**Rail-mounted glass loading machine for a cutting line**

**Who needs it and why**
- Flat-glass processors whose cutting line is still fed by crane and by hand. They want a first station that runs on floor rails to an upright pack, takes the front sheet, lays it flat and rolls it on to the cutter.
- We build to order, about 60 a year, each for a single customer's hall.

**What it must do**
- Handle sheets up to 5200 x 3300 mm and 19 mm thick (815 kg), and smaller ones.
- Take glass from either side of its bed. One side gets our rack, for a pack of five of the heaviest sheets, with a railed walkway behind it. The other side serves the customer's own rack.
- Deliver a sheet every 90 s.
- Grip with at least twice the sheet's weight. A raised sheet stays up and held if power or air fails.

**What it must fit**
- Cutter bed 900 ±30 mm above the floor, taking glass at 40 m/min.
- A bay 7.5 m long, measured along the line.
- Floors up to 15 mm out of level.
- Supply: 380 V three-phase, 12 kW, fused at 32 A; air at 4 bar.
- The line's fence and light curtain, by two safety channels.

**Surroundings**
- Indoors, with glass dust and falling shards.

**Limits**
- Whole delivery, rack included: 6.5 t at most.
- Works cost: €45,000 at most, rack included.

The designer's answer:

**What the heaviest sheet asks**

A sheet of 5.2 x 3.3 m and 19 mm weighs 815 kg, or 8.0 kN. It stands nearly upright in the pack and ends flat at 900 mm, so it must be swung through more than 90 degrees. Before that it has to be lifted off its seats, or its lower edge drags.

I could tilt the whole roller bed up to the pack. That lifts the bed's weight every time, and one bed cannot easily hinge on both sides. Instead the bed stays level on a carriage, and two sets of five arms, hinged at opposite long sides, lie between its shafts. The arms are 1118 mm apart, and each set is shifted 180 mm from the middle, so the sets use different gaps. Between 120 mm wheels on shafts 360 mm apart, 240 mm is free. A 200 mm cup passes with 20 mm each side.

The shafts must still be linked by chains, and a chain across a gap would block an arm. Each chain therefore crosses at the far side, beyond the tips of the bars that use its gap. The 398 mm gaps hold no arms, and their chains run in the middle.

**Holding the glass**

Each arm carries a bar with four cups. Twenty cups of 200 mm at -80 kPa pull 20 x 0.0314 m² x 80 kPa = 50 kN. With friction of 0.5 that is 25 kN in shear, three times the sheet. Two cups on each bar shift in slots, and every cup has a hand cock for sheets that leave it uncovered.

To lift the sheet, each bar rides on a parallelogram of 250 mm links, which turn from 24 to 94 degrees. That gives 246 mm along the arm and 148 mm outward. Five separate actuators would have to stay in step, so one shaft through all five arms turns the links. It needs 8.0 kN x 0.25 m = 2.0 kN m for the glass and about 0.3 for bars and cups. A 20 kN self-locking screw has a lever arm of 137 mm at its worst, which gives 2.7 kN m. The shaft is an 80 x 15 tube. Its twist lets the farthest bar lag by about 3 mm.

**Swinging it down**

Near flat, the sheet's centre is 1.85 m from the pivot: 14.8 kN m. The frame, estimated at 820 kg, adds about 4.7, so I need 19.5 kN m. A gearbox on the tilt axis would have to give all of that itself, and €45,000 for the whole delivery does not allow two of them. Hydraulics would bring a power pack and oil near clean glass.

I use a 4 kW gearmotor, 187:1, two duplex 20B chains at 60:16, and a crankshaft with 440 mm cranks and 875 mm rods. The gearbox gives about 4.56 kN m and the crankshaft 16.6. The linkage multiplies this by 1.29 at its weakest, for a rating of 20.8 kN m after friction, and by 4.8 at flat. The crank turns 156 degrees while the arms turn 98. Crank and rod are only 10 degrees out of line at flat and 14 at the top, so the glass starts and lands softly.

I estimate the greatest crank torque at 11.2 kN m. On a pitch radius of 303 mm that is 18.5 kN in each chain, and either chain can hold the load alone.

At flat the rods act 364 mm from the pivot, so each pushes with 27 kN. Some 26 kN of it bends the tilt beam in the plane of the arms. The 150 mm square tube alone would bow 6.4 mm between its pivots. A 120 x 25 bar welded behind it brings that to about 2 mm. Spherical bearings at the pivots and rods stop the remaining bow and the welding scatter from binding the pins.

**Staying on the rails**

With a sheet upright beyond one pair of wheels, that pair carries about 34 kN, or 17 kN a wheel if evenly shared. I take 18. The opposite pair stays loaded, so the carriage does not tip. Four plain 180 mm wheels run on 12 kg/m rail. Rollers grip the left rail only, because flanges on both would fight any error in gauge.

The travel drive, 1.5 kW at 40:1, gives 380 N m, which is 4.2 kN at the treads. A 4 s ramp to 0.33 m/s asks about 0.8 kN with rolling resistance. Grip sets the real limit: with a sheet hanging beyond the other pair, the driven wheels keep about 12 kN, which at a friction of 0.15 gives 1.8. The conveyor motor, 1.5 kW at 13:1, gives 120 N m, or 2 kN at the wheels' rims, and 40 m/min.

**Making sixty a year**

At this number and price nothing earns a mould or a casting pattern. Frames are sawn tube and laser-cut plate, in S355 for the main chassis beams, the arms and the tilt linkage, and mostly S235 elsewhere. Hollow sections also keep the mass down. Shafts, pins and travel wheels are C45. Covers and cabinet are folded sheet.

Welding moves holes, so the design allows for it. Pairs of plates are aligned on jig pins, and link bosses are bored after welding. The rocker shaft's six housings are bolted on with 2 mm of float and set to the shaft. Gearmotors, chain wheels, bearings, cups, screw actuators, vacuum plant, switchgear and the walkway's gates are bought. One small output board, which drives the valve coils, is our own.

**Shards, cables and a stop**

Supply, bus and air arrive in a round energy chain that rolls on the floor. Cables run inside the middle beam, a channel open downward, so shards cannot collect on them there. Those for the arms cross the tilt axis along its line and only twist there. Ball and spherical bearings are sealed, the bronze bushes are not, and the cabinet's air is filtered.

A stop drops the motor contactors and sets the brakes. The pump stays on. If power fails, a check valve on each tilt beam closes off the cups, and the grip valve keeps its position without current. Release has current only while that side's arms lie flat.

**Building and reaching it**

Rails are levelled first. The welded chassis gets its wheel sets from below, then tilt drives and vacuum plant, then the two finished arm frames, which are lowered into their forks and pinned. Conveyor shafts, chains and guards follow, and the cabinet completes the carriage, which then goes on the rails. Rack and walkway come last. Jack screws tension the tilt chains and a screwed shoe tensions each bed chain, so neither needs dismantling.

**Check against the brief**

The tank size and the alarm I ask for under Staying up are not yet in the model that follows, and hold up its release, as do the other changes asked for below.

- Largest sheet: met by calculation. Laid down, it overhangs the far row of wheels by about 750 mm, so droop of thin glass is to be tested.
- Smaller sheets: not shown for every size. One of 1.3 x 1.0 m and 19 mm may cover a single cup, which holds 1.26 kN in shear against its 0.61, barely twice on an assumed friction. The cups' spacing must be worked out for such sizes before release. The cocks are set by hand. One left open stops the lift.
- Both sides: met. The carriage reaches the last sheet on our rack with only about 25 mm of travel left, or 10 if that sheet is 4 mm thick, so the rack must be anchored closer than that. An air-driven feeler slows the carriage before the pack. For a customer's own rack we send a loose striker, which the model leaves out, to be fixed where the feeler meets it 145 mm before the cups meet a full pack. Of the feeler's 280 mm that leaves 135, and the cups' springs take 15, so such a pack may be no deeper than about 120 mm. A deeper one needs a longer feeler, and each buyer has yet to be asked how deep his packs are.
- Rack: met by calculation. Five sheets put 40 kN on six seats. Glass on edge is stiff and the beams below sag, so the two end seats may carry nearly all of it, 20 kN each. At 60 mm from the posts that gives about 80 MPa in a seat. Seats with 400 mm of rubber would accept ten sheets, which bring about 285 MPa, past the yield of S235. So each seat is only 130 mm long and ends in a welded stop, faced with rubber. That leaves 106 mm, where five sheets take 95 and six would need 114. Even two more, stood on top of the stops, would bring only about 150 MPa. The stops rise 13 mm above the seats' rubber. The links lift the front sheet past them while they draw it 4 mm outward, and it has 11. Only then does the carriage move back. Packs of thinner sheets must stay within 95 mm too: thirteen of 8 mm would fit, but leave the front one 2 mm, where it needs 4.
- Walkway: met, except that its floor's stiffness isn't shown. It is railed along both sides and gated at both ends. People can fall from it in any hall, so its sizes follow ISO 14122. A handrail 766 mm above the plate would be 334 short of the 1100 that the standard asks for, and one level with the tops of the rack's posts still 118, so it stands at 1100. A knee rail leaves 460 mm above and below it, and toe boards stand 100 mm high. Five rungs would be 385 mm apart, where 300 is allowed, so there are seven, 299 apart. The first is 281 mm above the floor, which leaves room for packing under the feet. Above each ladder a self-closing gate opens inward only. It is welded in before the handrails, because its hinge and its middle bar reach under them. How far the 4 mm plate sags under the standard's 1.5 kN isn't shown; it has to be worked out, and may call for ribs.
- 90 s: to be tested. Tilting takes 25 s, reaching 11 and rolling off 8, which leaves 46 for approach, gripping and ramps.
- Speed: met, 40 m/min.
- Height: met at 900 mm, but not over the whole ±30. The rails' studs set the bed from 895 to 917 mm, less what the floor takes up. A higher cutter needs packing under the rails' feet, and a lower one is missed. For that one the rails' feet must be let into the floor, by up to 40 mm (25 for the cutter, 15 for the floor); the bed cannot come down on its frame, because its middle shaft clears the tilt chains by only 12 mm. The model still has the rails' feet standing on the floor, and whether a hall's slab can take such pockets has to be settled with its owner. The tilt beam would pass only about 22 mm above seats of 420 mm. It stays in front of our short ones, so rails let in that far still clear the rack.
- Bay: met, 6.4 m, or 7.3 m with cabinet doors open.
- Floor: met for the rails, whose studs give 22 mm of adjustment. The rack and walkway have no levelling and need packing under their feet.
- Supply: met if one side works at a time and its reach and the conveyor wait for the tilt. Tilt, travel and pump then total 6.6 kW at the shafts, and their motors are rated 15 A together, against the fuse's 32. All five motors that serve one side would at once be 9.6, which with losses is about the whole 12 kW. Air is 4 bar.
- Grip: met for the heaviest sheet on clean, dry glass, at three times its weight. Wet or dusty glass, and how long the vacuum lasts without power, are to be tested.
- Staying up: met for the arms, but missed for the cups in a long power cut. How long they hold without power is to be tested, as above. The 28 l tank on the carriage goes on drawing on the cups through their check valve, but its vacuum too leaks away in a long power cut. It must therefore be sized from that test for the longest cut that the buyer expects, which is still to be asked, and a battery-fed alarm must warn of falling vacuum. How it tells a held sheet from an empty side while the PLC is dead has still to be worked out. The sheet asks 11.2 kN m / (3.75 x 187) = 16 N m at the tilt motor, and its spring brake holds 40. Air serves only the feelers and the blow-off, so losing it drops nothing.
- Fence and light curtain: met, both channels act on the safety relay.
- Dust and shards: sealing and filters are provided; their life is to be tested. The bronze bushes still need seals and the tilt chains a cover, which the model lacks.
- Mass: met, estimated at 5.3 t.
- Cost: not costed, so the €45,000 isn't shown; parts and hours must be priced before release. Crank drive, stock sections, laser-cut plate and bought units serve it.

One weak spot remains on the track. A wheel at 18 kN presses on the rail with about 530 MPa, more than soft rail steel takes elastically, so the rail head will bed in and should be inspected. That doesn't settle it: a rail of harder steel or with a wider head must be chosen before release. The wheel nearest the cabinet carries more than an even share, so its load must be worked out for that choice, and wheel loads are to be weighed on the first machine.

design.py (build123d, millimetres) builds the pieces and their assembly, and ends with product, the parts list, where each made piece names the folder of its shop programs. Part 1 of 5:

FILE: design.py
"""Rail-mounted, double-sided glass loading machine for sheets to 5200 x 3300, with its rack."""

import math
from collections import defaultdict

from build123d import *


# ---------------------------------------------------------------- track
GAUGE = 2800
RAIL_Y = (-3600, 2400)
RAIL_Z, RAIL_H, RAIL_HEAD = 62, 70, 38  # GB 11264 light rail, 12 kg/m
RAIL_TOP = RAIL_Z + RAIL_H
FOOT_YS = [-3110 + 750 * k for k in range(8)]
FOOT, SOLE = (260, 60, 15), (160, 60, 20)  # a wheel of 18 kN bends a sole plate to 52 MPa
LEVEL_X, ANCHOR_X, LEVEL_STUD, NUT_M12 = 58, 108, 90, 10.8  # the studs set the rail from 5 lower to 17 higher
TRAVEL = (-2050, 850)
STOP, STOP_RIB, STOP_Z, BUFFER = (110, 150, 20), (80, 140, 10), 225, (100, 100)

# ---------------------------------------------------------------- chassis
FRAME_Z, FRAME_H, FRAME_W, FRAME_WALL = 410, 160, 80, 6
FRAME_TOP, FRAME_LOW = FRAME_Z + FRAME_H / 2, FRAME_Z - FRAME_H / 2
LONG_Y, END_X, RAIL_BEAM_W = 1040, 2600, 120
FRAME_IN, FRAME_OUT = LONG_Y - FRAME_W / 2, LONG_Y + FRAME_W / 2
MID = (80, 60, 6)  # a channel, open downward, that is the cable duct too
MID_TOP = FRAME_TOP + MID[1]
CHEEK_X, PLATE, STIFFENER = 440, 20, (160, 60, 6)
TUBE = (50, 50, 3)
CRADLE_X, CRADLE_Y, CRADLE_Z, DECK = 1860, 790, 185, 5
DECK_TOP = CRADLE_Z + TUBE[1] / 2 + DECK
PUMP_AT, PUMP_BOLTS = (2330, -440), [(x, y) for x in (-125, 125) for y in (-150, 150)]
TANK_AT, TANK_BOLTS = (2230, 430), [(x, y) for x in (-150, 150) for y in (-200, 200)]
VALVES_AT, VALVES_BOLTS = (2010, -330), [(0, -110), (0, 110)]
FEELER_Z, FEELER_STROKE, FEELER_PAD = 375, 280, (130, 80, 10)  # the feelers meet a striker on the rack
FEELER_L, FEELER_BOLTS = 133 + FEELER_STROKE, [(x, z) for x in (-50, 50) for z in (-25, 25)]  # ISO 15552, 63 bore, flange MF2
RANGER_X, EYE_AT, SENSOR_BOLT = 430, (-1420, -850), 45
RESISTOR, RESISTOR_YS, RESISTOR_SCREW = (30, 265, 60), (-300, 300), 124  # on the inner face of the right end beam, which takes their heat
LOOP_X, LOOP_Z, LOOP_D, LOOP_BEND, BOX_Y = 1680, 282, 40, 1400, 250  # the energy chain and its floor box

# ---------------------------------------------------------------- travel
WHEEL_D, WHEEL_W, WHEEL_EDGE, WHEEL_Y, AXLE_D, WHEEL_SPACER = 180, 60, 2, 1120, 40, (51, 5)
AXLE_Z = RAIL_TOP + WHEEL_D / 2
BOGIE_GAP, BOGIE_Y, BOGIE_LOW, NOSE = 70, 1300, 146, (110, 220, 10)
BOGIE_OUT = BOGIE_GAP / 2 + PLATE
AXLE_KEY = (12, 8, 50, 5)  # DIN 6885: width, height, length, depth in the shaft
UCF208 = dict(bore=40, side=130, pitch=102, hole=16, flange=15, high=36, ring=(2, 51), lock=(6, 6, 44))  # lock: the set screw, and its place on the ring
UCF218 = dict(bore=90, side=235, pitch=187, hole=23, flange=25, high=68, ring=(2, 96), lock=(12, 12, 83))
AXLE_END, COUPLING_X, COUPLING, COUPLING_KEY = BOGIE_OUT + 58, 1190, (70, 120), 30
TRAVEL_MOTOR_X, TRAVEL_BOX, HANGER = -800, 150, 12
TRAVEL_BOLTS = [(y, z) for y in (-62, 62) for z in (-62, 62)]
GUIDE_T, GUIDE_Z, GUIDE_Y, ROLLER_D = 8, 137, 48, 35
GUIDE_X, ROLLER_SPACER = (RAIL_HEAD + ROLLER_D) / 2 + 1, (25, 4, 8)
GUIDE_BOLTS = [(-28, 300), (28, 300)]

# ---------------------------------------------------------------- tilt frame: u runs along the arms from the pivot, w square to them
PIVOT_Y, PIVOT_Z, PIN_D, EYE_R = -1490, 455, 40, 50
TILT = {"front": 15, "rear": 0}
TILT_MAX = 98
PITCH, ARM_SHIFT = 1118, 180
GROUP_XS = [PITCH * k for k in range(-2, 3)]
ARM_XS = [x + ARM_SHIFT for x in GROUP_XS]
BEAM, BEAM_WALL, BEAM_U, BEAM_W = 150, 8, 80, 65
BEAM_X = (ARM_XS[0] - 70, ARM_XS[-1] + 70)
BEAM_BACK, BEAM_TOP = BEAM_U + BEAM, BEAM_W + BEAM
# Near flat each push rod bends the beam with 26 kN. With the rib behind it, it bows 2 mm, and 75 MPa are left at the levers' welds
RIB, RIB_W, RIB_HALF = (120, 25), 85, 1450
FASCIA_T, FASCIA_LIP, FASCIA_CREASE, FASCIA_EDGE, FASCIA_TAB = 3, 135, 220, (234, 286), (104, 55)
FASCIA_SCREW_U, FASCIA_SCREW_XS = 118, (-2020, -1520, -1200, 0, 1200, 1520, 2380)
FACE_SCREW_W, FACE_SCREW_XS = 100, [s * GAUGE / 2 + dx for s in (-1, 1) for dx in (100, 170)]
FASCIA_SEAMS = (BEAM_X[0], -GAUGE / 2, GAUGE / 2, BEAM_X[1])  # three lengths that meet at the pivots
END_PLATE, LUG, LUG_TIP = 5, 25, 180
GE40 = dict(outside=62, ball=53, wide=28, race=22, seat=61.97, shoulder=56)  # spherical plain bearing to ISO 12240-1, in an N7 seat
FORK_PLAY, PIVOT_END_PLAY = 0.2, 0.5  # a welded fork's holes are so much oversize; spacers locate the left pivot, and the right one floats on its pin
PIVOT_SPACER, PIVOT_FLOAT = (65, 12), 5  # the tube is wider than a lug's seat
HEADER, HEADER_U, NIPPLE_W, INLET_X = (30, 40, 3), 187, 242, 2000  # vacuum header under the fascia
GRIP_VALVE, GRIP_VALVE_W, GRIP_VALVE_SCREW = (80, 70, 40), 102, 50  # on the beam's back, under the header's inlet
ARM, ARM_W, ARM_TIP = (100, 120, 4), 170, 1610
ARM_WINDOWS, ARM_WINDOW = [(345, 690), (1120, 1460)], 56
ROOT_BLOCK, HEEL_L = (ARM[0], 25, ARM_W + ARM[1] / 2 - BEAM_TOP), 120  # over and under an arm's root
BAR, BAR_U = (100, 60, 3), (348, 2480)
ROCKER_U, LINK_SPAN = 296, 1260
ROCKER_D, ROCKER_WALL, ROCKER_PLAY, ROCKER_HOLE = 80, 15, 0.15, 92  # H8/d9 in its bushes; under the heaviest sheet the far bar lags the near one by 3 mm
HOUSING, HOUSING_EAR, HOUSING_BOLT_R, HOUSING_EARS, HOUSING_TURN = (56, 25), 20, 80, (-60, 60), 45  # each housing floats 2 mm on its bolts, and is set to the shaft
ROCKER_LUG_XS = (ARM_XS[0] + 280, ARM_XS[-1] - 280)
LINK, LINK_ANGLE, LINK_T, LINK_X = 250, 30, 15, 56
LINK_DU, LINK_DW = LINK * math.cos(math.radians(LINK_ANGLE)), LINK * math.sin(math.radians(LINK_ANGLE))
BAR_W = ARM_W + LINK_DW
BAR_PINS = [ROCKER_U + LINK_DU, ROCKER_U + LINK_DU + LINK_SPAN]
REACH = (-6, 64)
LINK_PIN_D, LINK_BOSS, ROCKER_BOSS, PLAY = 25, (40, 106), (95, 5, 106), 0.05
WELD_GAP, LEAD_IN = 0.2, (0.4, 2)  # the taper on the ends of a ground shaft: depth, length
LINK_BUSH = (25, 30, 17.5, 35, 2.5)  # bore once pressed in, outside, length under the flange, flange, its thickness
ROCKER_BUSH, LEVER_BUSH, BUSH_GRIP, THRUST_WASHER = (ROCKER_D, 85, 30), (25, 28, 20), 0.06, (105, 12, 2)  # their seats are H7
CIRCLIPS = {25: (23.9, 1.2, 31), 40: (37.5, 1.75, 48)}  # DIN 471: groove, thickness, outside
SHIMS = {25: (35, 4.9, 2), 40: (50, 4.9, 3)}  # DIN 988: a pack under each circlip is picked to suit the plates and their paint
CUP_US, CUP_SLOTS, CUP_D, CUP_W, CUP_H = [560, 1286, 1837, 2296], {1286: 330, 2296: 280}, 200, 407, 32
STEM_D, STEM_HOLE, SLOT_SHIFT = 24, 25, 20
STEM_SLEEVE, STEM_PLATE = 34, (90, 50, 8)  # a fixed stem is clamped on a welded sleeve, one in a slot between two plates
JIG_D, LEVER_JIG, BRACKET_JIG = 8, [(440, 160), (660, 255)], [(450, 130), (800, 80)]  # tooling holes
BOGIE_JIG, CRANK_JIG, LUG_JIG = [(-1270, 450), (-1000, 290)], [(130, 0), (320, 0)], [(50, 105), (115, 35)]
REST = (40, 15)  # rubber pads under the lowered arms
LEVER_X, LEVER_PIN, LEVER_GAP, LEVER_TOP, LEVER_U = 560, (520, 235), 31, 290, (255, 720)
LEVER_CAP, GLASS_SENSOR_U = (100, LEVER_U[1] - LEVER_U[0], 8), 695
ACTUATOR_X, ACTUATOR_GAP, TRUNNION, TRUNNION_D = 1680, 124, (900, 70), 25
REACH_LEVER, REACH_ANGLE, REACH_HUB, REACH_PIN_X, FORK = 175, 35, (104, 119), 38, 56
REACH_PIN = (ROCKER_U + REACH_LEVER * math.cos(math.radians(REACH_ANGLE)), ARM_W + REACH_LEVER * math.sin(math.radians(REACH_ANGLE)))
ACTUATOR_L = math.dist(REACH_PIN, TRUNNION)

# ---------------------------------------------------------------- tilt drive
CRANK_AT, CRANK, ROD, CRANK_X, CRANK_T, ROD_T = (-564, 500), 440, 875, 480, 50, LUG
CRANK_EYES, ROD_EYE = (74, 52), 48
CRANKSHAFT_D, CRANKSHAFT_KEY, SQUARE, END_THREAD, END_DRILL = 90, (25, 14, 100, 9), 70, 36, 42
SQUARE_PLAY = 0.12  # milled flats in a broached hole
CRANK_PIN_D, CRANK_COLLAR_D, CRANK_WASHER = 50, 70, (100, 8)
GEARBOX_AT, GEARBOX_W, GEARBOX_D, GEARBOX_KEY = (-120, 300), 320, 80, (22, 14, 160, 9)
GEARBOX_BOLTS = [(y, z) for y in (-120, 120) for z in (-110, 135)]
GEARBOX_END, TAKE_UP, JACK, JACK_GAP = 170, 8, (40, 60, 30), 15  # the gearbox slides in slots, and a jack screw tensions the chains
CHAIN_20B = dict(pitch=31.75, roller=19.05, tooth=18, plate=26, side=4, rows=(-18.25, 18.25))  # ISO 606 20B-2
TOOTH_RELIEF, WHEEL_TEETH, WHEEL_HUB, PINION_TEETH, PINION_HUB, PINION_LOCK = (14, 4), 60, (215, 102), 16, (120, 85), 70
TAPER_BUSH, TAPER_SCREW = (146, 4, 3), (16, 60)  # size 4040, which slips at 8700 N m: large end, half angle, slit
PINION_XS = [CHEEK_X - GEARBOX_W - 14 - PINION_HUB[1] * k for k in (2, 1)]  # two matched chains run side by side, and either one holds the load
ROWS_W = CHAIN_20B["rows"][1] - CHAIN_20B["rows"][0] + CHAIN_20B["tooth"]
TILT_CHAIN_XS = [x + ROWS_W / 2 for x in PINION_XS]
WHEEL_KEY_XS = [x + s * (WHEEL_HUB[1] - ROWS_W) / 2 for s, x in zip((-1, 1), TILT_CHAIN_XS)]
SWITCH_R, SWITCH_SLOT = 190, (20, 19)

# ---------------------------------------------------------------- conveyor
WORK_Z, ROLL_D, ROLL_W, SHAFT_D, SHAFT_L = 900, 120, 24, 25, 2560
ROLL_HUB, ROLL_LOCK = (40, 26), 19
SHAFT_Z, SHAFT_STEP = WORK_Z - ROLL_D / 2, 360
SHAFT_XS = [x + SHAFT_STEP * k for x in GROUP_XS for k in (-1, 0, 1)]
LONG_STEP = PITCH - 2 * SHAFT_STEP
ROLL_YS = [506 * (k - 2.5) for k in range(6)]
PILLOW_H, PILLOW_BOLT, PILLOW_LOCK, CAP = 32, 45, 19, (116, 50, 10)  # KP005 pillow block
CAP_TOP = SHAFT_Z - PILLOW_H
CHAIN_08B = dict(pitch=12.7, roller=8.51, tooth=7, plate=11.8, side=1.6, rows=(0,))  # ISO 606 08B-1
SPROCKET_TEETH, SPROCKET_HUB, SPROCKET_PIN, CHAIN_Y = 17, (48, 24), 15, 72
# 74 links want centres of 361.95 and 80 links of 400.05, so each chain has 4 mm of slack; a shoe under it is screwed up to take out that, and wear
SHOE, SHOE_FLAT, SHOE_LIFT, SHOE_STUD, SHOE_TAB = (36, 10), 16, 27, 40, 40
GUARD_T, GUARD_Y, GUARD_Z, GUARD_END, GUARD_R, GUARD_SCREW = 2, (-120, -27), (-22, 87), 55, 40, 70
DRIVEN, DRIVE_Y, CONVEYOR_MOTOR_AT, MOTOR_KEY = 2, -985, (-1635, 590), (8, 7, 40, 4)  # beside a bearing that has a post of its own
SHELF, CONVEYOR_BOLTS = (400, 320, 10), [(x, y) for x in (-55, 55) for y in (-69, -199)]  # the motor slides in slots to tension its chain

# ---------------------------------------------------------------- cabinet
CAB_X, CAB_Y, CAB_Z, CAB_T, CAB_BEVEL = (2700, 2980), 900, (200, 800), 2, (80, 48)
CAB_LIP, CAB_HEAD, MULLION, MULLION_SCREWS = 35, 675, (150, 8), [(y, z) for y in (-10, 10) for z in (226, 685)]
DOOR_D, DOOR_SEAM, DOOR_Z, DOOR_FAN, DOOR_LATCH = 18, 60, (204, 698, 748), (450, 457, 118), (48, 422)
HINGE_ZS, HINGE, HINGE_OUT, HINGE_PIN, FAN_SCREW = (280, 620), (16, 40), 10, (8, 20), 52.5
DOOR_SWING, LATCH_SCREW = {-1: 219, 1: 240}, 30  # the doors swing until they meet the tilt beam and the end beam
GASKET, GASKET_IN = (16, 24), 13  # foam, squeezed to 16 on sill, head and jambs and to 18 on the mullion
SWITCH_AT, RESET_AT, EARTH_FOOT = (2890, 666), (2890, 590), (25, 2)
UPRIGHT, UPRIGHT_L, UPRIGHT_Y, CAB_BOLT_ZS = (60, 25), 450, 780, (270, 640)
PANEL, PANEL_Z, SPACER = (1640, 430, 5), 455, (30, 20)
PANEL_X = CAB_X[0] + CAB_T + SPACER[1]
ENTRY_Z, ENTRY, ENTRY_SCREW = 518, (76, 60), 52
INVERTERS = {"Tilt inverter": ((140, 240, 170), (-660, -500)), "Small inverter": ((60, 190, 150), [66 * k - 385 for k in range(4)])}
FILTER, FILTER_SCREW, FILTER_AT = (204, 14), 93, [(2840, s * 450) for s in (-1, 1)]
VENT, VENT_YS = (160, 8), range(-80, 81, 20)
INVERTER_Z, DIN_L, DIN_SCREW = 530, 600, 285
DIN_RAILS = [(-420, 295), (420, 295), (420, 590)]
BOARD, BOARD_AT, BOARD_HOLES = (130, 80, 1.6), (420, 430), [(x, y) for x in (-60, 60) for y in (-35, 35)]
LANES = {  # where each cable lies in the duct: y, z, diameter
    "supply": (-25, 500, 15), "pump": (-10, 499, 10), "valves": (1, 499, 8), "front reach": (13, 499, 10), "front tilt": (27, 499, 12),
    **{name: (7.5 * k - 30, 514, 5) for k, name in enumerate(
        ("eye", "rear ranger", "rear up", "rear flat", "front flat", "front up", "front ranger", "rear feeler", "front feeler"))},
    "conveyor": (-24, 530, 10), "rear tilt": (8, 530, 12), "travel": (-8, 530, 12), "rear reach": (24, 530, 10),
    "line": (0, 539.5, 7), "earth": (-16, 539.5, 5), "front grip": (16, 539.5, 7), "rear grip": (29, 539.5, 7),
    "front resistor": (-29, 539.5, 6), "rear resistor": (-8, 539.5, 6),
}

# ---------------------------------------------------------------- rack, centred on the rear arms, and walkway, centred on the track
RACK_AT, RACK_DEEP, RACK_HALF, BASE_Z = (-ARM_SHIFT, 2840), 420, 2860, 400
RACK_BEAM, RACK_TIE, RACK_TIE_XS = (80, 160, 8), (80, 80, 4), (2200, 2650, 2810)
RACK_LEAN, RACK_POST, POST_Y, POST_L = 4, (80, 100, 4), 60, 2960  # the seats are square to the posts, so a pack lies on the whole of every pad
RACK_POST_XS = [1000 * (k - 2.5) for k in range(6)]
SEAT, SEAT_L, SEAT_PAD = (80, 50, 4), 130, 110
SEAT_STOP, STOP_PAD = (80, 75, 8), 12  # 106 are left between stops and post pads: five sheets of 19 take 95, and six would need 114
SLEEVE, SLEEVE_Z, PAD, PAD_Z, PAD_PITCH = (130, 440, 8), 145, (60, 735, 12), 72, 750  # heights on a post count from its foot
PAD_SCREWS, PAD_SINK, POST_HOLE = [160 * (k - 1.5) for k in range(4)], 3, 9  # the screws' heads lie so far under the rubber's face
TIE_BAR, TIE_BAR_ZS, TIE_BAR_HALF = (40, 50, 3), (700, 1815), RACK_POST_XS[-1]
STRIKER, STRIKER_Z = (100, 100, 4), (256, 406)  # the feeler meets it 145 before the cups meet a full pack, and gives 236 at the last sheet
PEDESTAL_X, PEDESTAL, PEDESTAL_FOOT, PEDESTAL_HEAD = 2720, (160, 160, 6), (300, 400, 16), (200, 480, 20)
PEDESTAL_RIB, EAR, EAR_X = (100, 150, 10), (480, 110, 10), 2950
LEG, LEG_XS, LEG_YS, LEG_FOOT, LEG_HEAD = (60, 60, 4), (-2695, -1520, 1850, 2695), (3290, 3850), (160, 100, 10), (130, 80, 10)
WALK_Z, WALK_YS, WALK_BEAM, WALK_HALF = 2290, (3240, 3950), (40, 80, 3), 2766
WALK_TOP = WALK_Z + WALK_BEAM[1]
RAILING, RAILING_Z, BALUSTER_XS, GUSSET = (40, 40, 3), 3474, [912 * k for k in range(-3, 4)], (250, 115, 6)  # the handrail is 1100 above the plate
WALK_FLOOR, TOE_BOARD = WALK_TOP + 4, (2 * WALK_HALF - 20, 100, 5)
KNEE_Z = (WALK_FLOOR + TOE_BOARD[1] + RAILING_Z - RAILING[1]) / 2  # 460 are open above the knee rail, and below it
GATE_AT, GATE, GATE_PIN = (2702, 313), (25, 640, 1100), (16, 350, 1000)  # the hinge's axis, from the walkway's middle; leaf; pin: diameter, foot, top
RUNG, RUNG_ZS = (30, 2), [266 + 299 * k for k in range(7)]  # they pass between the lime beams
LIME, LIME_ZS, LIME_HALF, LIME_BOLT, LEG_PAD = (50, 70, 5), (1050, 2185), 2725, 42, (40, 40, 12)
GUIDE_XS, SHEET_GUIDE, SHEET_GUIDE_BOLT, GUIDE_MITRE = (-2440, -1200, -240, 735, 1700, 2440), (110, 60, 5, 170), 35, 20

X, Y, Z = Vector(1, 0, 0), Vector(0, 1, 0), Vector(0, 0, 1)
CUT = Mode.SUBTRACT


# ================================================================ sketches and features that many pieces share
def polar(r, degrees, centre=(0, 0)):
    return centre[0] + r * math.cos(math.radians(degrees)), centre[1] + r * math.sin(math.radians(degrees))


def bearing_of(a, b):
    """The direction from a to b, in degrees."""
    return math.degrees(math.atan2(b[1] - a[1], b[0] - a[0]))


def square(pitch, centre=(0, 0)):
    return [(centre[0] + a * pitch / 2, centre[1] + b * pitch / 2) for a in (-1, 1) for b in (-1, 1)]


def shifted(points, by):
    return [(x + by[0], y + by[1]) for x, y in points]


def outline(*corners):
    """A face through corners (x, y), or (x, y, radius) where they are rounded."""
    points, ends, edges = [Vector(*c[:2]) for c in corners], [], []
    for k, corner in enumerate(corners):
        p, r = points[k], corner[2] if len(corner) > 2 else 0
        a, b = (points[k - 1] - p).normalized(), (points[(k + 1) % len(points)] - p).normalized()
        half = math.radians(a.get_angle(b)) / 2
        back = r / math.tan(half) if r else 0
        ends.append((p + a * back, p + (a + b).normalized() * (r / math.sin(half) - r) if r else None, p + b * back))
    for (start, middle, end), after in zip(ends, ends[1:] + ends[:1]):
        if middle is not None:
            edges.append(Edge.make_three_point_arc(start, middle, end))
        if (after[0] - end).length > 1e-6:
            edges.append(Edge.make_line(end, after[0]))
    face = Face(Wire(edges))
    return face if face.normal_at().Z > 0 else -face


def strip(line, t):
    """The section of a bent sheet: it lies left of the line, whose corners are (x, y, inside radius)."""
    points, right, left = [Vector(*c[:2]) for c in line], [], []
    normals = [Z.cross((b - a).normalized()) for a, b in zip(points, points[1:])]
    for k, p in enumerate(points):
        n, m = normals[max(k - 1, 0)], normals[min(k, len(normals) - 1)]
        q, r = p + (n + m) * (t / (1 + n.dot(m))), line[k][2] if len(line[k]) > 2 else 0
        turns_left = n.cross(m).Z > 0
        right.append((p.X, p.Y, r and r + t * turns_left))
        left.append((q.X, q.Y, r and r + t * (not turns_left)))
    return outline(*right, *left[::-1])


def dogbone(length, r0, r1, centre=(0, 0)):
    """A lever's outline: two rounds, joined by their tangents."""
    lean = math.degrees(math.acos((r0 - r1) / length))
    near, far = centre, (centre[0] + length, centre[1])
    a, b, c, d = polar(r0, -lean, near), polar(r1, -lean, far), polar(r1, lean, far), polar(r0, lean, near)
    return Face(Wire([Edge.make_line(a, b), Edge.make_three_point_arc(b, polar(r1, 0, far), c),
                      Edge.make_line(c, d), Edge.make_three_point_arc(d, polar(r0, 180, near), a)]))


def hollow_section(w, h, wall):
    """Rectangular tube to EN 10219."""
    outer, inner = (outline(*[(a * (w / 2 - s), b * (h / 2 - s), 2 * wall - s) for a, b in ((-1, -1), (1, -1), (1, 1), (-1, 1))]) for s in (0, wall))
    return Face(outer.outer_wire(), [inner.outer_wire()])


def tube(axis, section, start, end):
    """A length of rectangular tube; section: width (level; along x if it stands), height, wall."""
    w, h, wall = section
    plane, size = {"X": (Plane.YZ, (w, h)), "Y": (Plane.ZX, (h, w)), "Z": (Plane.XY, (w, h))}[axis]
    extrude(plane.offset(start) * hollow_section(*size, wall), amount=end - start, dir=plane.z_dir)


def turned(*profile):
    """Revolves (radius, z) points about z."""
    revolve(Plane.XZ * outline(*profile), Axis.Z)


def ring_profile(bore, outside, z0, z1, edge=0.5):
    a, b = bore / 2, outside / 2
    return [(a + edge, z0), (b - edge, z0), (b, z0 + edge), (b, z1 - edge), (b - edge, z1), (a + edge, z1), (a, z1 - edge), (a, z0 + edge)]


def barrel(at, along, d, length, mode=Mode.ADD):
    add(Solid.make_cylinder(d / 2, length, Plane(origin=at, z_dir=along)), mode=mode)


def holes(points, along, d, depth):
    add([Solid.make_cylinder(d / 2, depth, Plane(origin=p, z_dir=along)) for p in points], mode=CUT)


def block(xs, ys, zs, mode=Mode.ADD, r=0):
    solid = Solid.make_box(xs[1] - xs[0], ys[1] - ys[0], zs[1] - zs[0], Plane((xs[0], ys[0], zs[0])))
    add(solid.fillet(r, solid.edges().filter_by(Axis.X)) if r else solid, mode=mode)


def pierce(points, d):
    """Round holes in the open sketch."""
    with Locations(*points):
        Circle(d / 2, mode=CUT)


def open_slot(at, degrees, width, length):
    """A slot in the open sketch, round about "at", that runs out of the edge."""
    with Locations(polar(length / 2, degrees, at)):
        SlotCenterToCenter(length, width, rotation=degrees, mode=CUT)


def flat_plate(size, *drilled, corner=3):
    """A rectangular plate; drilled: pairs of (points, diameter)."""
    with BuildPart() as part:
        with BuildSketch():
            RectangleRounded(size[0], size[1], corner)
            for points, d in drilled:
                pierce(points, d)
        extrude(amount=size[2])
    return part.part


def cut_tube(axis, section, start, end):
    with BuildPart() as part:
        tube(axis, section, start, end)
    return part.part


def key_seat(z, d, key):
    """A keyway in a shaft along z, on its +x side."""
    w, _, length, depth = key
    extrude(Plane(origin=(d / 2 - depth, 0, z), x_dir=Z, z_dir=X) * dogbone(length - w, w / 2, w / 2, ((w - length) / 2, 0)), amount=depth + 1, dir=X, mode=CUT)


def key_top(d, key):
    """How far a hub's keyway reaches from the axis."""
    return d / 2 + key[1] - key[3] + 0.3


def hub_keyway(d, key, z0, z1):
    block((0, key_top(d, key)), (-key[0] / 2, key[0] / 2), (z0, z1), CUT)


def pitch_radius(chain, teeth):
    return chain["pitch"] / 2 / math.sin(math.pi / teeth)


def tip_radius(chain, teeth):
    return round(pitch_radius(chain, teeth) + 0.27 * chain["roller"], 1)


def tooth_gap(chain, teeth):
    """One gap on +x: roller seat radius, and the points tip, seat, seat, tip."""
    r, tip, seat = pitch_radius(chain, teeth), tip_radius(chain, teeth), round(0.51 * chain["roller"], 2)
    p, way = Vector(*polar(seat, 118, (r, 0))), Vector(*polar(1, 28))
    q = p + way * (math.sqrt(p.dot(way) ** 2 + tip**2 - p.length**2) - p.dot(way))
    return seat, [(q.X, -q.Y), (p.X, -p.Y), (p.X, p.Y), (q.X, q.Y)]


def toothed(chain, teeth):
    """A sprocket's outline to ISO 606, with straight flanks."""
    seat, points = tooth_gap(chain, teeth)
    edges = []
    for k in range(teeth):
        turn = 360 * k / teeth
        a, b, c, d, e = *(Vector(*p).rotate(Axis.Z, turn) for p in points), Vector(*points[0]).rotate(Axis.Z, turn + 360 / teeth)
        edges += [Edge.make_line(a, b), Edge.make_three_point_arc(b, polar(pitch_radius(chain, teeth) - seat, turn), c),
                  Edge.make_line(c, d), Edge.make_three_point_arc(d, polar(tip_radius(chain, teeth), turn + 180 / teeth), e)]
    return Face(Wire(edges))


def duplex_teeth(teeth, z):
    """Two rows of 20B teeth from z upward, their sides relieved toward the tips."""
    tip, tooth, (deep, wide) = tip_radius(CHAIN_20B, teeth), CHAIN_20B["tooth"], TOOTH_RELIEF
    for low in (z, z + ROWS_W - tooth):
        extrude(Plane.XY.offset(low) * toothed(CHAIN_20B, teeth), amount=tooth, dir=Z)
        for side, s in ((low, 1), (low + tooth, -1)):
            revolve(Plane.XZ * outline((tip - deep, side), (tip + deep, side), (tip + deep, side + 2 * s * wide)), Axis.Z, mode=CUT)


def led_in(d, start, end):
    """A ground shaft's profile, with a taper at each end."""
    r, (deep, long) = d / 2, LEAD_IN
    return [(r - deep, start), (r, start + long), (r, end - long), (r - deep, end)]


def joint_seats(points):
    """Seats for spherical plain bearings in a plate as thick as a lug; each ring stops on a shoulder, in the plate's middle."""
    holes([(*p, 0) for p in points], Z, GE40["shoulder"], LUG)
    holes([(*p, (LUG - GE40["race"]) / 2) for p in points], Z, GE40["seat"], LUG)


HOUSING_BOLTS = [polar(HOUSING_BOLT_R, HOUSING_TURN + angle) for angle in HOUSING_EARS]


def rocker_way():
    """In the open sketch: room for the rocker shaft, and the tapped holes of a housing."""
    pierce([(ROCKER_U, ARM_W)], ROCKER_HOLE)
    pierce(shifted(HOUSING_BOLTS, (ROCKER_U, ARM_W)), 16)


def crank_angle(tilt):
    """Where the crank stands when the arms are tilted so far."""
    pin = polar(math.hypot(*LEVER_PIN), tilt + bearing_of((0, 0), LEVER_PIN), (PIVOT_Y, PIVOT_Z))
    d = math.dist(pin, CRANK_AT)
    return bearing_of(CRANK_AT, pin) - math.degrees(math.acos((CRANK**2 + d**2 - ROD**2) / (2 * CRANK * d))), pin


# Each end switch lies one crank edge beyond the crank's end angle, so that the edge reaches it as the arms arrive
CRANK_EDGE = math.degrees(math.acos((CRANK_EYES[0] - CRANK_EYES[1]) / CRANK) - math.acos(CRANK_EYES[0] / SWITCH_R))
SWITCH_ANGLES = {name: round(crank_angle(tilt)[0] + s * CRANK_EDGE) for name, tilt, s in (("flat", 0, -1), ("up", TILT_MAX, 1))}
SWITCHES = {name: polar(SWITCH_R, angle, CRANK_AT) for name, angle in SWITCH_ANGLES.items()}


# ================================================================ track
def make_foot_plate():
    return flat_plate(FOOT, ([(-LEVEL_X, 0), (LEVEL_X, 0)], 12), ([(-ANCHOR_X, 0), (ANCHOR_X, 0)], 15))


def make_sole_plate():
    return flat_plate(SOLE, ([(-LEVEL_X, 0), (LEVEL_X, 0)], 14))


def make_end_stop():
    """Stands on the rail's head; y is up."""
    with BuildPart() as part:
        with BuildSketch():
            add(outline((-RAIL_HEAD / 2, 0), (RAIL_HEAD / 2, 0), (STOP[0] / 2, 50, 10), (STOP[0] / 2, STOP[1], 10), (-STOP[0] / 2, STOP[1], 10), (-STOP[0] / 2, 50, 10)))
            pierce([(0, STOP_Z - RAIL_TOP)], 12)
        extrude(amount=STOP[2])
    return part.part


def rib(w, h, t):
    with BuildPart() as part:
        with BuildSketch():
            add(outline((0, 0), (w, 0), (w, 20, 3), (20, h, 3), (0, h)))
        extrude(amount=t)
    return part.part


def make_stop_rib():
    return rib(*STOP_RIB)


# ================================================================ chassis
def make_long_beam():
    with BuildPart() as part:
        tube("X", (FRAME_W, FRAME_H, FRAME_WALL), FRAME_W / 2 - END_X, END_X - FRAME_W / 2)
        holes([(RANGER_X + s * SENSOR_BOLT, 0, -FRAME_H / 2) for s in (-1, 1)], Z, 6, FRAME_WALL)
    return part.part


def make_feeler_pad():
    return flat_plate(FEELER_PAD, (FEELER_BOLTS, 8))


RESISTOR_SCREW_YS = [y + s * RESISTOR_SCREW for y in RESISTOR_YS for s in (-1, 1)]


def make_end_beam():
    with BuildPart() as part:
        tube("Y", (FRAME_W, FRAME_H, FRAME_WALL), -FRAME_OUT, FRAME_OUT)
        holes([(-FRAME_W / 2, y, 0) for y in RESISTOR_SCREW_YS], X, 5, FRAME_WALL)
    return part.part


def make_rail_beam():
    return cut_tube("Y", (RAIL_BEAM_W, FRAME_H, FRAME_WALL), -FRAME_IN, FRAME_IN)


def make_middle_beam():
    """Its back lies on z = 0 and is turned up in the chassis."""
    w, h, wall = MID
    with BuildPart() as part:
        with BuildSketch(Plane.YZ):
            Rectangle(w, h, align=(Align.CENTER, Align.MIN))
            with Locations((0, wall)):
                Rectangle(w - 2 * wall, h, align=(Align.CENTER, Align.MIN), mode=CUT)
        extrude(amount=END_X + FRAME_W / 2, both=True)
        holes([(s * x, 0, 0) for x in ARM_XS for s in (-1, 1)], Z, 6, wall)
    return part.part


def make_drive_cheek():
    """Carries one bearing of each crankshaft, and one gearmotor."""
    y, z = -CRANK_AT[0], CRANK_AT[1]
    half = [(330, 140, 40), (800, FRAME_LOW, 40), (FRAME_IN, FRAME_LOW), (FRAME_IN, FRAME_TOP), (y + 330, FRAME_TOP, 40),
            (y + 220, z + 140, 30), (y - 130, z + 140, 30), (y - 250, FRAME_TOP, 40)]
    with BuildPart() as part:
        with BuildSketch():
            add(outline(*half, *[(-c[0], *c[1:]) for c in half[::-1]]))
            for s in (-1, 1):
                open_slot((s * y, z), 90, CRANKSHAFT_D + 20, 200)
                pierce(square(UCF218["pitch"], (s * y, z)), 20)
            with Locations(*shifted(GEARBOX_BOLTS, GEARBOX_AT)):
                SlotCenterToCenter(2 * TAKE_UP, 22, mode=CUT)
            for name, angle in SWITCH_ANGLES.items():
                with Locations(SWITCHES[name]):
                    SlotCenterToCenter(*SWITCH_SLOT, rotation=angle + 90, mode=CUT)
        extrude(amount=PLATE)
    return part.part


def make_cheek_stiffener():
    """Lies flat along a cheek, and takes the 15 kN m with which the chains' pull twists the gearbox."""
    return cut_tube("Y", STIFFENER, -FRAME_IN, FRAME_IN)


def make_jack_block():
    with BuildPart() as part:
        with BuildSketch():
            Rectangle(*JACK[:2])
            Circle(16 / 2, mode=CUT)
        extrude(amount=JACK[2])
    return part.part


def make_bogie_plate():
    """One side of a wheel housing and of the fork that the tilt beam hinges in."""
    tip, back = PIVOT_Y - EYE_R, 170 - WHEEL_Y
    with BuildPart() as part:
        with BuildSketch():
            add(outline((-BOGIE_Y, BOGIE_LOW), (back - 60, BOGIE_LOW, 20), (back, FRAME_LOW), (-FRAME_OUT, FRAME_LOW), (-FRAME_OUT, FRAME_TOP),
                        (-BOGIE_Y, FRAME_TOP, 40), (PIVOT_Y + 100, PIVOT_Z + EYE_R, 40), (tip, PIVOT_Z + EYE_R, EYE_R), (tip, PIVOT_Z - EYE_R, EYE_R),
                        (-BOGIE_Y, PIVOT_Z - EYE_R, 25)))
            open_slot((-WHEEL_Y, AXLE_Z), -90, 62, 100)
            pierce(square(UCF208["pitch"], (-WHEEL_Y, AXLE_Z)), 14)
            pierce([(PIVOT_Y, PIVOT_Z)], PIN_D + FORK_PLAY)
            pierce(BOGIE_JIG, JIG_D)
        extrude(amount=PLATE)
    return part.part


def make_nose_plate():
    return flat_plate(NOSE)


def make_guide_nose_plate():
    return flat_plate(NOSE, (shifted(GUIDE_BOLTS, (0, -BOGIE_LOW - NOSE[1] / 2)), 10))


def make_guide_bracket():
    """Its back lies on y = 0; the rollers hang from its foot."""
    with BuildPart() as part:
        extrude(Plane.YZ * strip([(-GUIDE_Y - 26, GUIDE_Z), (0, GUIDE_Z, 12), (0, 330)], GUIDE_T), amount=NOSE[0] / 2 + 7, both=True)
        holes([(x, 0, z) for x, z in GUIDE_BOLTS], -Y, 11, GUIDE_T)
        holes([(s * GUIDE_X, -GUIDE_Y, GUIDE_Z) for s in (-1, 1)], Z, 16.5, GUIDE_T)
    return part.part


def tube_spacer(outside, wall, length):
    with BuildPart() as part:
        with BuildSketch():
            Circle(outside / 2)
            Circle(outside / 2 - wall, mode=CUT)
        extrude(amount=length)
    return part.part


def make_roller_spacer():
    return tube_spacer(*ROLLER_SPACER)


def make_motor_hanger():
    top = FRAME_LOW - AXLE_Z
    with BuildPart() as part:
        with BuildSketch():
            add(outline((-130, top), (-85, -85, 10), (85, -85, 10), (85, top - 20, 10), (-20, top)))
            open_slot((0, 0), -90, 66, 100)
            pierce(TRAVEL_BOLTS, 12)
        extrude(amount=HANGER)
    return part.part


def make_post():
    return cut_tube("Z", TUBE, 0, CAP_TOP - CAP[2] - FRAME_TOP)


def make_short_post():
    return cut_tube("Z", TUBE, 0, CAP_TOP - CAP[2] - MID_TOP)


def make_post_cap():
    return flat_plate(CAP, ([(-PILLOW_BOLT, 0), (PILLOW_BOLT, 0)], 8))


def bridge(span):
    """Carries the bearings of two neighbouring shafts and the guard of their chain, and on a tab the chain's shoe."""
    x, y, tab = (span + CAP[0]) / 2, CAP[1] / 2, SHOE_TAB / 2
    half = [(tab, -CHAIN_Y - tab, 10), (tab, -y, 5), (x, -y, 3), (x, y, 3)]
    with BuildPart() as part:
        with BuildSketch():
            add(outline(*half, *[(-c[0], *c[1:]) for c in half[::-1]]))
            pierce([(a * span / 2 + b * PILLOW_BOLT, 0) for a in (-1, 1) for b in (-1, 1)], 8)
            pierce([(-GUARD_SCREW, 0), (GUARD_SCREW, 0)], 6)
            pierce([(0, -CHAIN_Y)], 10)
        extrude(amount=CAP[2])
    return part.part


def make_bridge():
    return bridge(SHAFT_STEP)


def make_long_bridge():
    return bridge(LONG_STEP)


SHELF_AT = ((RAIL_BEAM_W - GAUGE - SHELF[0]) / 2, SHELF[1] / 2 - FRAME_OUT + 10)
MOTOR_FEET = [(CONVEYOR_MOTOR_AT[0] - x, DRIVE_Y - y) for x, y in CONVEYOR_BOLTS]
EYE_BOLTS = shifted([(0, -SENSOR_BOLT), (0, SENSOR_BOLT)], EYE_AT)


def make_motor_shelf():
    """Lies across the corner of a rail beam and a long beam."""
    back = [-v for v in SHELF_AT]
    with BuildPart() as part:
        with BuildSketch():
            RectangleRounded(*SHELF[:2], 3)
            with Locations(*shifted(MOTOR_FEET, back)):
                SlotCenterToCenter(2 * TAKE_UP, 9, mode=CUT)
            pierce(shifted(EYE_BOLTS, back), 6)
        extrude(amount=SHELF[2])
    return part.part


def make_loop_bracket():
    """Holds the moving end of the energy chain; y is up."""
    with BuildPart() as part:
        with BuildSketch():
            add(outline((-55, LOOP_Z - 45, 10), (55, LOOP_Z - 45, 10), (55, MID_TOP - 10), (-55, MID_TOP - 10)))
            pierce([(0, LOOP_Z)], LOOP_D)
            pierce([(-40, LOOP_Z), (40, LOOP_Z)], 6)
        extrude(amount=10)
    return part.part


def make_cradle_hanger():
    return cut_tube("Z", TUBE, 0, FRAME_LOW - CRADLE_Z - TUBE[1] / 2)


def make_long_runner():
    return cut_tube("Y", TUBE, -LONG_Y - TUBE[0] / 2, LONG_Y + TUBE[0] / 2)


def make_short_runner():
    return cut_tube("Y", TUBE, -CRADLE_Y - TUBE[0] / 2, CRADLE_Y + TUBE[0] / 2)


def make_cradle_tie():
    return cut_tube("X", TUBE, CRADLE_X + TUBE[0] / 2, END_X - TUBE[0] / 2)


def make_cradle_deck():
    x = (CRADLE_X + END_X) / 2 - 20
    bolts = shifted(PUMP_BOLTS, PUMP_AT) + shifted(TANK_BOLTS, TANK_AT) + shifted(VALVES_BOLTS, VALVES_AT)
    with BuildPart() as part:
        with BuildSketch():
            with Locations((x, 0)):
                RectangleRounded(END_X - CRADLE_X - 40, 2 * CRADLE_Y, 5)
            pierce(bolts, 9)
        extrude(amount=DECK)
    return part.part


UPRIGHT_THREAD, UPRIGHT_DRILL = 18, 23


def make_cabinet_upright():
    """A flat bar that stands on edge, so that the cabinet's bolts have a deep thread."""
    with BuildPart() as part:
        with BuildSketch(Plane.XY.offset(sum(CAB_BOLT_ZS) / 2)):
            Rectangle(*UPRIGHT)
        extrude(amount=UPRIGHT_L / 2, both=True)
        for d, depth in ((10, UPRIGHT_THREAD), (8.5, UPRIGHT_DRILL)):
            holes([(UPRIGHT[0] / 2, 0, z) for z in CAB_BOLT_ZS], -X, d, depth)
    return part.part


# ================================================================ travel
def make_travel_wheel():
    a, r, h = AXLE_D / 2, WHEEL_D / 2, WHEEL_W / 2
    half = [(a, h - 0.5), (a + 0.5, h), (r - WHEEL_EDGE, h), (r, h - WHEEL_EDGE)]
    with BuildPart() as part:
        turned(*half, *[(x, -z) for x, z in half[::-1]])
        hub_keyway(AXLE_D, AXLE_KEY, -h, h)
    return part.part


def make_wheel_spacer():
    """Reaches from the wheel to a bearing's inner ring."""
    return tube_spacer(*WHEEL_SPACER, BOGIE_OUT + UCF208["ring"][0] - WHEEL_W / 2)


def axle(start, end, keys):
    with BuildPart() as part:
        barrel((0, 0, start), Z, AXLE_D - PLAY, end - start)
        for z in keys:
            key_seat(z, AXLE_D, AXLE_KEY)
    return part.part


DRIVE_AXLE_KEYS = (COUPLING_X + COUPLING_KEY - GAUGE / 2, 0)
CROSS_SHAFT_KEYS = (COUPLING_KEY - COUPLING_X, TRAVEL_MOTOR_X, COUPLING_X - COUPLING_KEY)


def make_stub_axle():
    return axle(-AXLE_END, AXLE_END, [0])


def make_drive_axle():
    return axle(COUPLING_X + 0.5 - GAUGE / 2, AXLE_END, DRIVE_AXLE_KEYS)


def make_cross_shaft():
    return axle(0.5 - COUPLING_X, COUPLING_X - 0.5, CROSS_SHAFT_KEYS)


def make_coupling():
    """A keyed sleeve, with a set screw for each shaft."""
    outside, half = COUPLING[0], COUPLING[1] / 2
    with BuildPart() as part:
        turned(*ring_profile(AXLE_D, outside, -half, half))
        hub_keyway(AXLE_D, AXLE_KEY, -half, half)
        holes([(-outside / 2, 0, s * COUPLING_KEY) for s in (-1, 1)], X, 12, outside / 2)
    return part.part


# ================================================================ tilt drive
CRANKSHAFT_END = CRANK_X + CRANK_T - 1


def make_crankshaft():
    with BuildPart() as part:
        Cylinder((CRANKSHAFT_D - PLAY) / 2, 2 * CRANKSHAFT_END)
        for s in (-1, 1):
            with BuildSketch(Plane.XY.offset(s * CRANK_X)):
                Circle(CRANKSHAFT_D)
                Rectangle(SQUARE - SQUARE_PLAY, SQUARE - SQUARE_PLAY, mode=CUT)
            extrude(amount=s * CRANK_T, mode=CUT)
            holes([(0, 0, s * CRANKSHAFT_END)], -s * Z, 16, END_THREAD)
            holes([(0, 0, s * CRANKSHAFT_END)], -s * Z, 14, END_DRILL)
        for z in WHEEL_KEY_XS:
            key_seat(z, CRANKSHAFT_D, CRANKSHAFT_KEY)
    return part.part


PINION_NECK = 128


def make_pinion():
    """Its keyway lies under a tooth gap, so that the two on a shaft are in step."""
    (hub, high), a = PINION_HUB, GEARBOX_D / 2
    with BuildPart() as part:
        duplex_teeth(PINION_TEETH, 0)
        barrel((0, 0, 0), Z, PINION_NECK, ROWS_W)
        barrel((0, 0, 0), Z, hub, high)
        revolve(Plane.XZ * outline((0, 0), (a + 1, 0), (a, 1), (a, high - 1), (a + 1, high), (0, high)), Axis.Z, mode=CUT)
        hub_keyway(GEARBOX_D, GEARBOX_KEY, 0, high)
        holes([(-hub / 2, 0, PINION_LOCK)], X, 12, hub / 2)
    return part.part


def make_crank():
    with BuildPart() as part:
        with BuildSketch():
            add(dogbone(CRANK, *CRANK_EYES))
            Rectangle(SQUARE, SQUARE, mode=CUT)
            pierce([(CRANK, 0)], CRANK_PIN_D)
            pierce(CRANK_JIG, JIG_D)
        extrude(amount=CRANK_T)
    return part.part


def make_crank_washer():
    with BuildPart() as part:
        with BuildSketch():
            Circle(CRANK_WASHER[0] / 2)
            Circle(17.5 / 2, mode=CUT)
        extrude(amount=CRANK_WASHER[1])
    return part.part


def clip_end(d, z):
    """A pin's profile from its circlip groove at z to its tip."""
    groove, t, _ = CIRCLIPS[d]
    r = (d - PLAY) / 2
    return [(r, z), (groove / 2, z), (groove / 2, z + t + 0.1), (r, z + t + 0.1), (r, z + 5.5), (r - 1, z + 6.5), (0, z + 6.5)]


CRANK_COLLAR, CRANK_SEAT = LEVER_X - GE40["wide"] / 2 - CRANK_X - CRANK_T, CRANK_PIN_D + 0.09
CRANK_CLIP = CRANK_COLLAR + GE40["wide"] + 0.2


def make_crank_pin():
    """Its ground seat is pressed into the crank up to the collar."""
    r, collar = CRANK_SEAT / 2, CRANK_COLLAR_D / 2
    with BuildPart() as part:
        turned((0, -CRANK_T), (r - 1, -CRANK_T), (r, 2 - CRANK_T), (r, 0), (collar, 0), (collar, CRANK_COLLAR), ((PIN_D - PLAY) / 2, CRANK_COLLAR),
               *clip_end(PIN_D, CRANK_CLIP))
    return part.part


def make_push_rod():
    with BuildPart() as part:
        with BuildSketch():
            add(dogbone(ROD, ROD_EYE, ROD_EYE))
        extrude(amount=ROD_T)
        joint_seats([(0, 0), (ROD, 0)])
    return part.part


def pin_profile(d, grip):
    """The head's seat is z = 0; the circlip lies just beyond the grip and its shims."""
    head = d / 2 + 5
    return [(0, -5), (head - 1, -5), (head, -4), (head, 0), ((d - PLAY) / 2, 0), *clip_end(d, grip + SHIMS[d][2] + 0.2)]


def headed_pin(d, grip):
    with BuildPart() as part:
        turned(*pin_profile(d, grip))
    return part.part


GRIPS = {"Pivot pin": 2 * BOGIE_OUT, "Lever pin": LEVER_GAP + 2 * PLATE, "Link pin": 2 * (LINK_X + LINK_T), "Fork pin": FORK}


def make_pivot_pin():
    return headed_pin(PIN_D, GRIPS["Pivot pin"])


def make_lever_pin():
    return headed_pin(PIN_D, GRIPS["Lever pin"])


def make_link_pin():
    return headed_pin(LINK_PIN_D, GRIPS["Link pin"])


def make_fork_pin():
    return headed_pin(LINK_PIN_D, GRIPS["Fork pin"])


# ================================================================ tilt frame
def make_tilt_beam():
    half = BEAM / 2
    with BuildPart() as part:
        tube("X", (BEAM, BEAM, BEAM_WALL), *BEAM_X)
        holes([(x, FASCIA_SCREW_U - BEAM_U - half, -half) for x in FASCIA_SCREW_XS], Z, 6, BEAM_WALL)
        holes([(x, -half, FACE_SCREW_W - BEAM_W - half) for x in FACE_SCREW_XS], Y, 6, BEAM_WALL)
        holes([(INLET_X + s * GRIP_VALVE_SCREW, half, GRIP_VALVE_W - BEAM_W - half) for s in (-1, 1)], -Y, 6, BEAM_WALL)
    return part.part


def make_beam_rib():
    """A flat bar, edge on to the beam's back from pivot to pivot; three arms lie on it."""
    with BuildPart() as part:
        block((-RIB_HALF, RIB_HALF), (-RIB[0] / 2, RIB[0] / 2), (-RIB[1] / 2, RIB[1] / 2))
    return part.part


def make_arm_heel():
    """A short length of the rib's bar, for an outer arm to lie on."""
    with BuildPart() as part:
        Box(HEEL_L, *RIB)
    return part.part


def make_root_block():
    """Lies on the beam under the fascia, and joins an arm's top wall to the beam's."""
    with BuildPart() as part:
        Box(*ROOT_BLOCK)
    return part.part


FASCIA_FRONT, FASCIA_LOW = BEAM_U - FASCIA_T, BEAM_W - FASCIA_T
FASCIA_SLOPE = bearing_of((FASCIA_FRONT, FASCIA_CREASE), FASCIA_EDGE)


def make_beam_end():
    with BuildPart() as part:
        with BuildSketch():
            add(outline((FASCIA_FRONT, FASCIA_LOW, 5), (FASCIA_EDGE[0], FASCIA_LOW, 5), (*FASCIA_EDGE, 3), (FASCIA_FRONT, FASCIA_CREASE, 5)))
        extrude(amount=END_PLATE)
    return part.part


def fascia(k):
    """Covers the beam and the vacuum header, and reaches further up over each arm's root."""
    tab_tip = polar(FASCIA_TAB[1], FASCIA_SLOPE, FASCIA_EDGE)
    x0, x1 = FASCIA_SEAMS[k] + 0.5, FASCIA_SEAMS[k + 1] - 0.5
    gaps = [x0, *(x + s * FASCIA_TAB[0] / 2 for x in ARM_XS if x0 < x < x1 for s in (-1, 1)), x1]
    slope = Plane(origin=(0, *FASCIA_EDGE), x_dir=X, z_dir=Z.rotate(Axis.X, FASCIA_SLOPE))
    with BuildPart() as part:
        extrude(Plane.YZ.offset(x0) * strip([tab_tip, (FASCIA_FRONT, FASCIA_CREASE, 4), (FASCIA_FRONT, FASCIA_LOW, 4), (FASCIA_LIP, FASCIA_LOW)], FASCIA_T), amount=x1 - x0, dir=X)
        for a, b in zip(gaps[::2], gaps[1::2]):
            extrude(slope * outline((a, 0), (b, 0), (b, 60), (a, 60)), amount=5, both=True, mode=CUT)
        for x in FASCIA_SEAMS[1:3]:
            block((x - LUG / 2 - 8, x + LUG / 2 + 8), (0, BEAM_BACK), (0, LUG_TIP + 10), CUT)
        holes([(x, FASCIA_SCREW_U, FASCIA_LOW) for x in FASCIA_SCREW_XS if x0 < x < x1], Z, 7, FASCIA_T)
        holes([(x, FASCIA_FRONT, FACE_SCREW_W) for x in FACE_SCREW_XS if x0 < x < x1], Y, 7, FASCIA_T)
    return part.part


def make_left_fascia():
    return fascia(0)


def make_middle_fascia():
    return fascia(1)


def make_right_fascia():
    return fascia(2)


def make_pivot_lug():
    with BuildPart() as part:
        with BuildSketch():
            add(outline((BEAM_U, BEAM_W), (BEAM_U, LUG_TIP), (BEAM_U - 10, LUG_TIP), polar(EYE_R, 132), polar(EYE_R, -68), (BEAM_BACK - 30, BEAM_W - 12), (BEAM_BACK - 30, BEAM_W)))
            Circle(EYE_R)
            pierce(LUG_JIG, JIG_D)
        extrude(amount=LUG)
        joint_seats([(0, 0)])
    return part.part


def make_pivot_spacer():
    """Lies between a pivot bearing's ball and the fork, and keeps the lug on its bearing."""
    return tube_spacer(*PIVOT_SPACER, (BOGIE_GAP - GE40["wide"]) / 2 - PIVOT_END_PLAY)


def make_float_spacer():
    """Lies at the open side of the floating pivot's seat, and keeps the bearing in it."""
    return tube_spacer(*PIVOT_SPACER, (BOGIE_GAP - GE40["wide"]) / 2 - PIVOT_FLOAT)

def sleeve(bore, outside, length):
    with BuildPart() as part:
        turned(*ring_profile(bore, outside, -length / 2, length / 2))
    return part.part


def make_rocker_boss():
    """Stiffens an arm where the rocker shaft passes through it, without touching the shaft."""
    return tube_spacer(*ROCKER_BOSS)


def make_link_boss():
    return sleeve(LINK_BUSH[1], *LINK_BOSS)


def make_vacuum_header():
    with BuildPart() as part:
        tube("X", HEADER, *BEAM_X)
        holes([(x, HEADER[0] / 2, NIPPLE_W - BEAM_TOP - HEADER[1] / 2) for x in (*ARM_XS, INLET_X)], -Y, 10 + WELD_GAP, HEADER[2])
    return part.part


BEAM_SEAT = [(BEAM_BACK, BEAM_W), (FASCIA_LIP + 15, BEAM_W), (FASCIA_LIP + 15, BEAM_W - 10)]  # plates hook under the beam


def make_tilt_lever():
    """Its slot goes over the beam's rib."""
    u, w = LEVER_PIN
    tip, low, high = BEAM_BACK + RIB[0] + WELD_GAP, RIB_W - WELD_GAP, RIB_W + RIB[1] + WELD_GAP
    with BuildPart() as part:
        with BuildSketch():
            add(outline(*BEAM_SEAT, (380, 48, 60), (u + 60, w - 80, 60), (LEVER_U[1], LEVER_TOP - 30, 10), (LEVER_U[1], LEVER_TOP),
                        (LEVER_U[0], LEVER_TOP), (BEAM_BACK, LEVER_TOP - 25, 10), (BEAM_BACK, high), (tip, high), (tip, low), (BEAM_BACK, low)))
            rocker_way()
            pierce([LEVER_PIN], PIN_D + FORK_PLAY)
            pierce(LEVER_JIG, JIG_D)
        extrude(amount=PLATE)
    return part.part


def make_lever_top():
    return flat_plate(LEVER_CAP)


def make_sensor_top():
    return flat_plate(LEVER_CAP, ([(0, GLASS_SENSOR_U - sum(LEVER_U) / 2)], 18))


HOUSING_SEAT = [(320, 275, 40), (BEAM_BACK + 15, 275, 10), (BEAM_BACK, 250, 10)]  # a plate's top edge, round a housing's upper bolt


def make_actuator_bracket():
    u, w = TRUNNION
    with BuildPart() as part:
        with BuildSketch():
            add(outline(*BEAM_SEAT, (330, 48, 60), (600, 48, 60), (u + 40, w - 42, 36), (u + 40, w + 30, 36), *HOUSING_SEAT))
            rocker_way()
            pierce([TRUNNION], TRUNNION_D + FORK_PLAY)
            pierce(BRACKET_JIG, JIG_D)
        extrude(amount=PLATE)
    return part.part


def make_rocker_lug():
    """Carries the rocker shaft's outermost housing."""
    with BuildPart() as part:
        with BuildSketch():
            add(outline(*BEAM_SEAT, (300, 48, 40), (415, 145, 30), *HOUSING_SEAT))
            rocker_way()
        extrude(amount=PLATE)
    return part.part
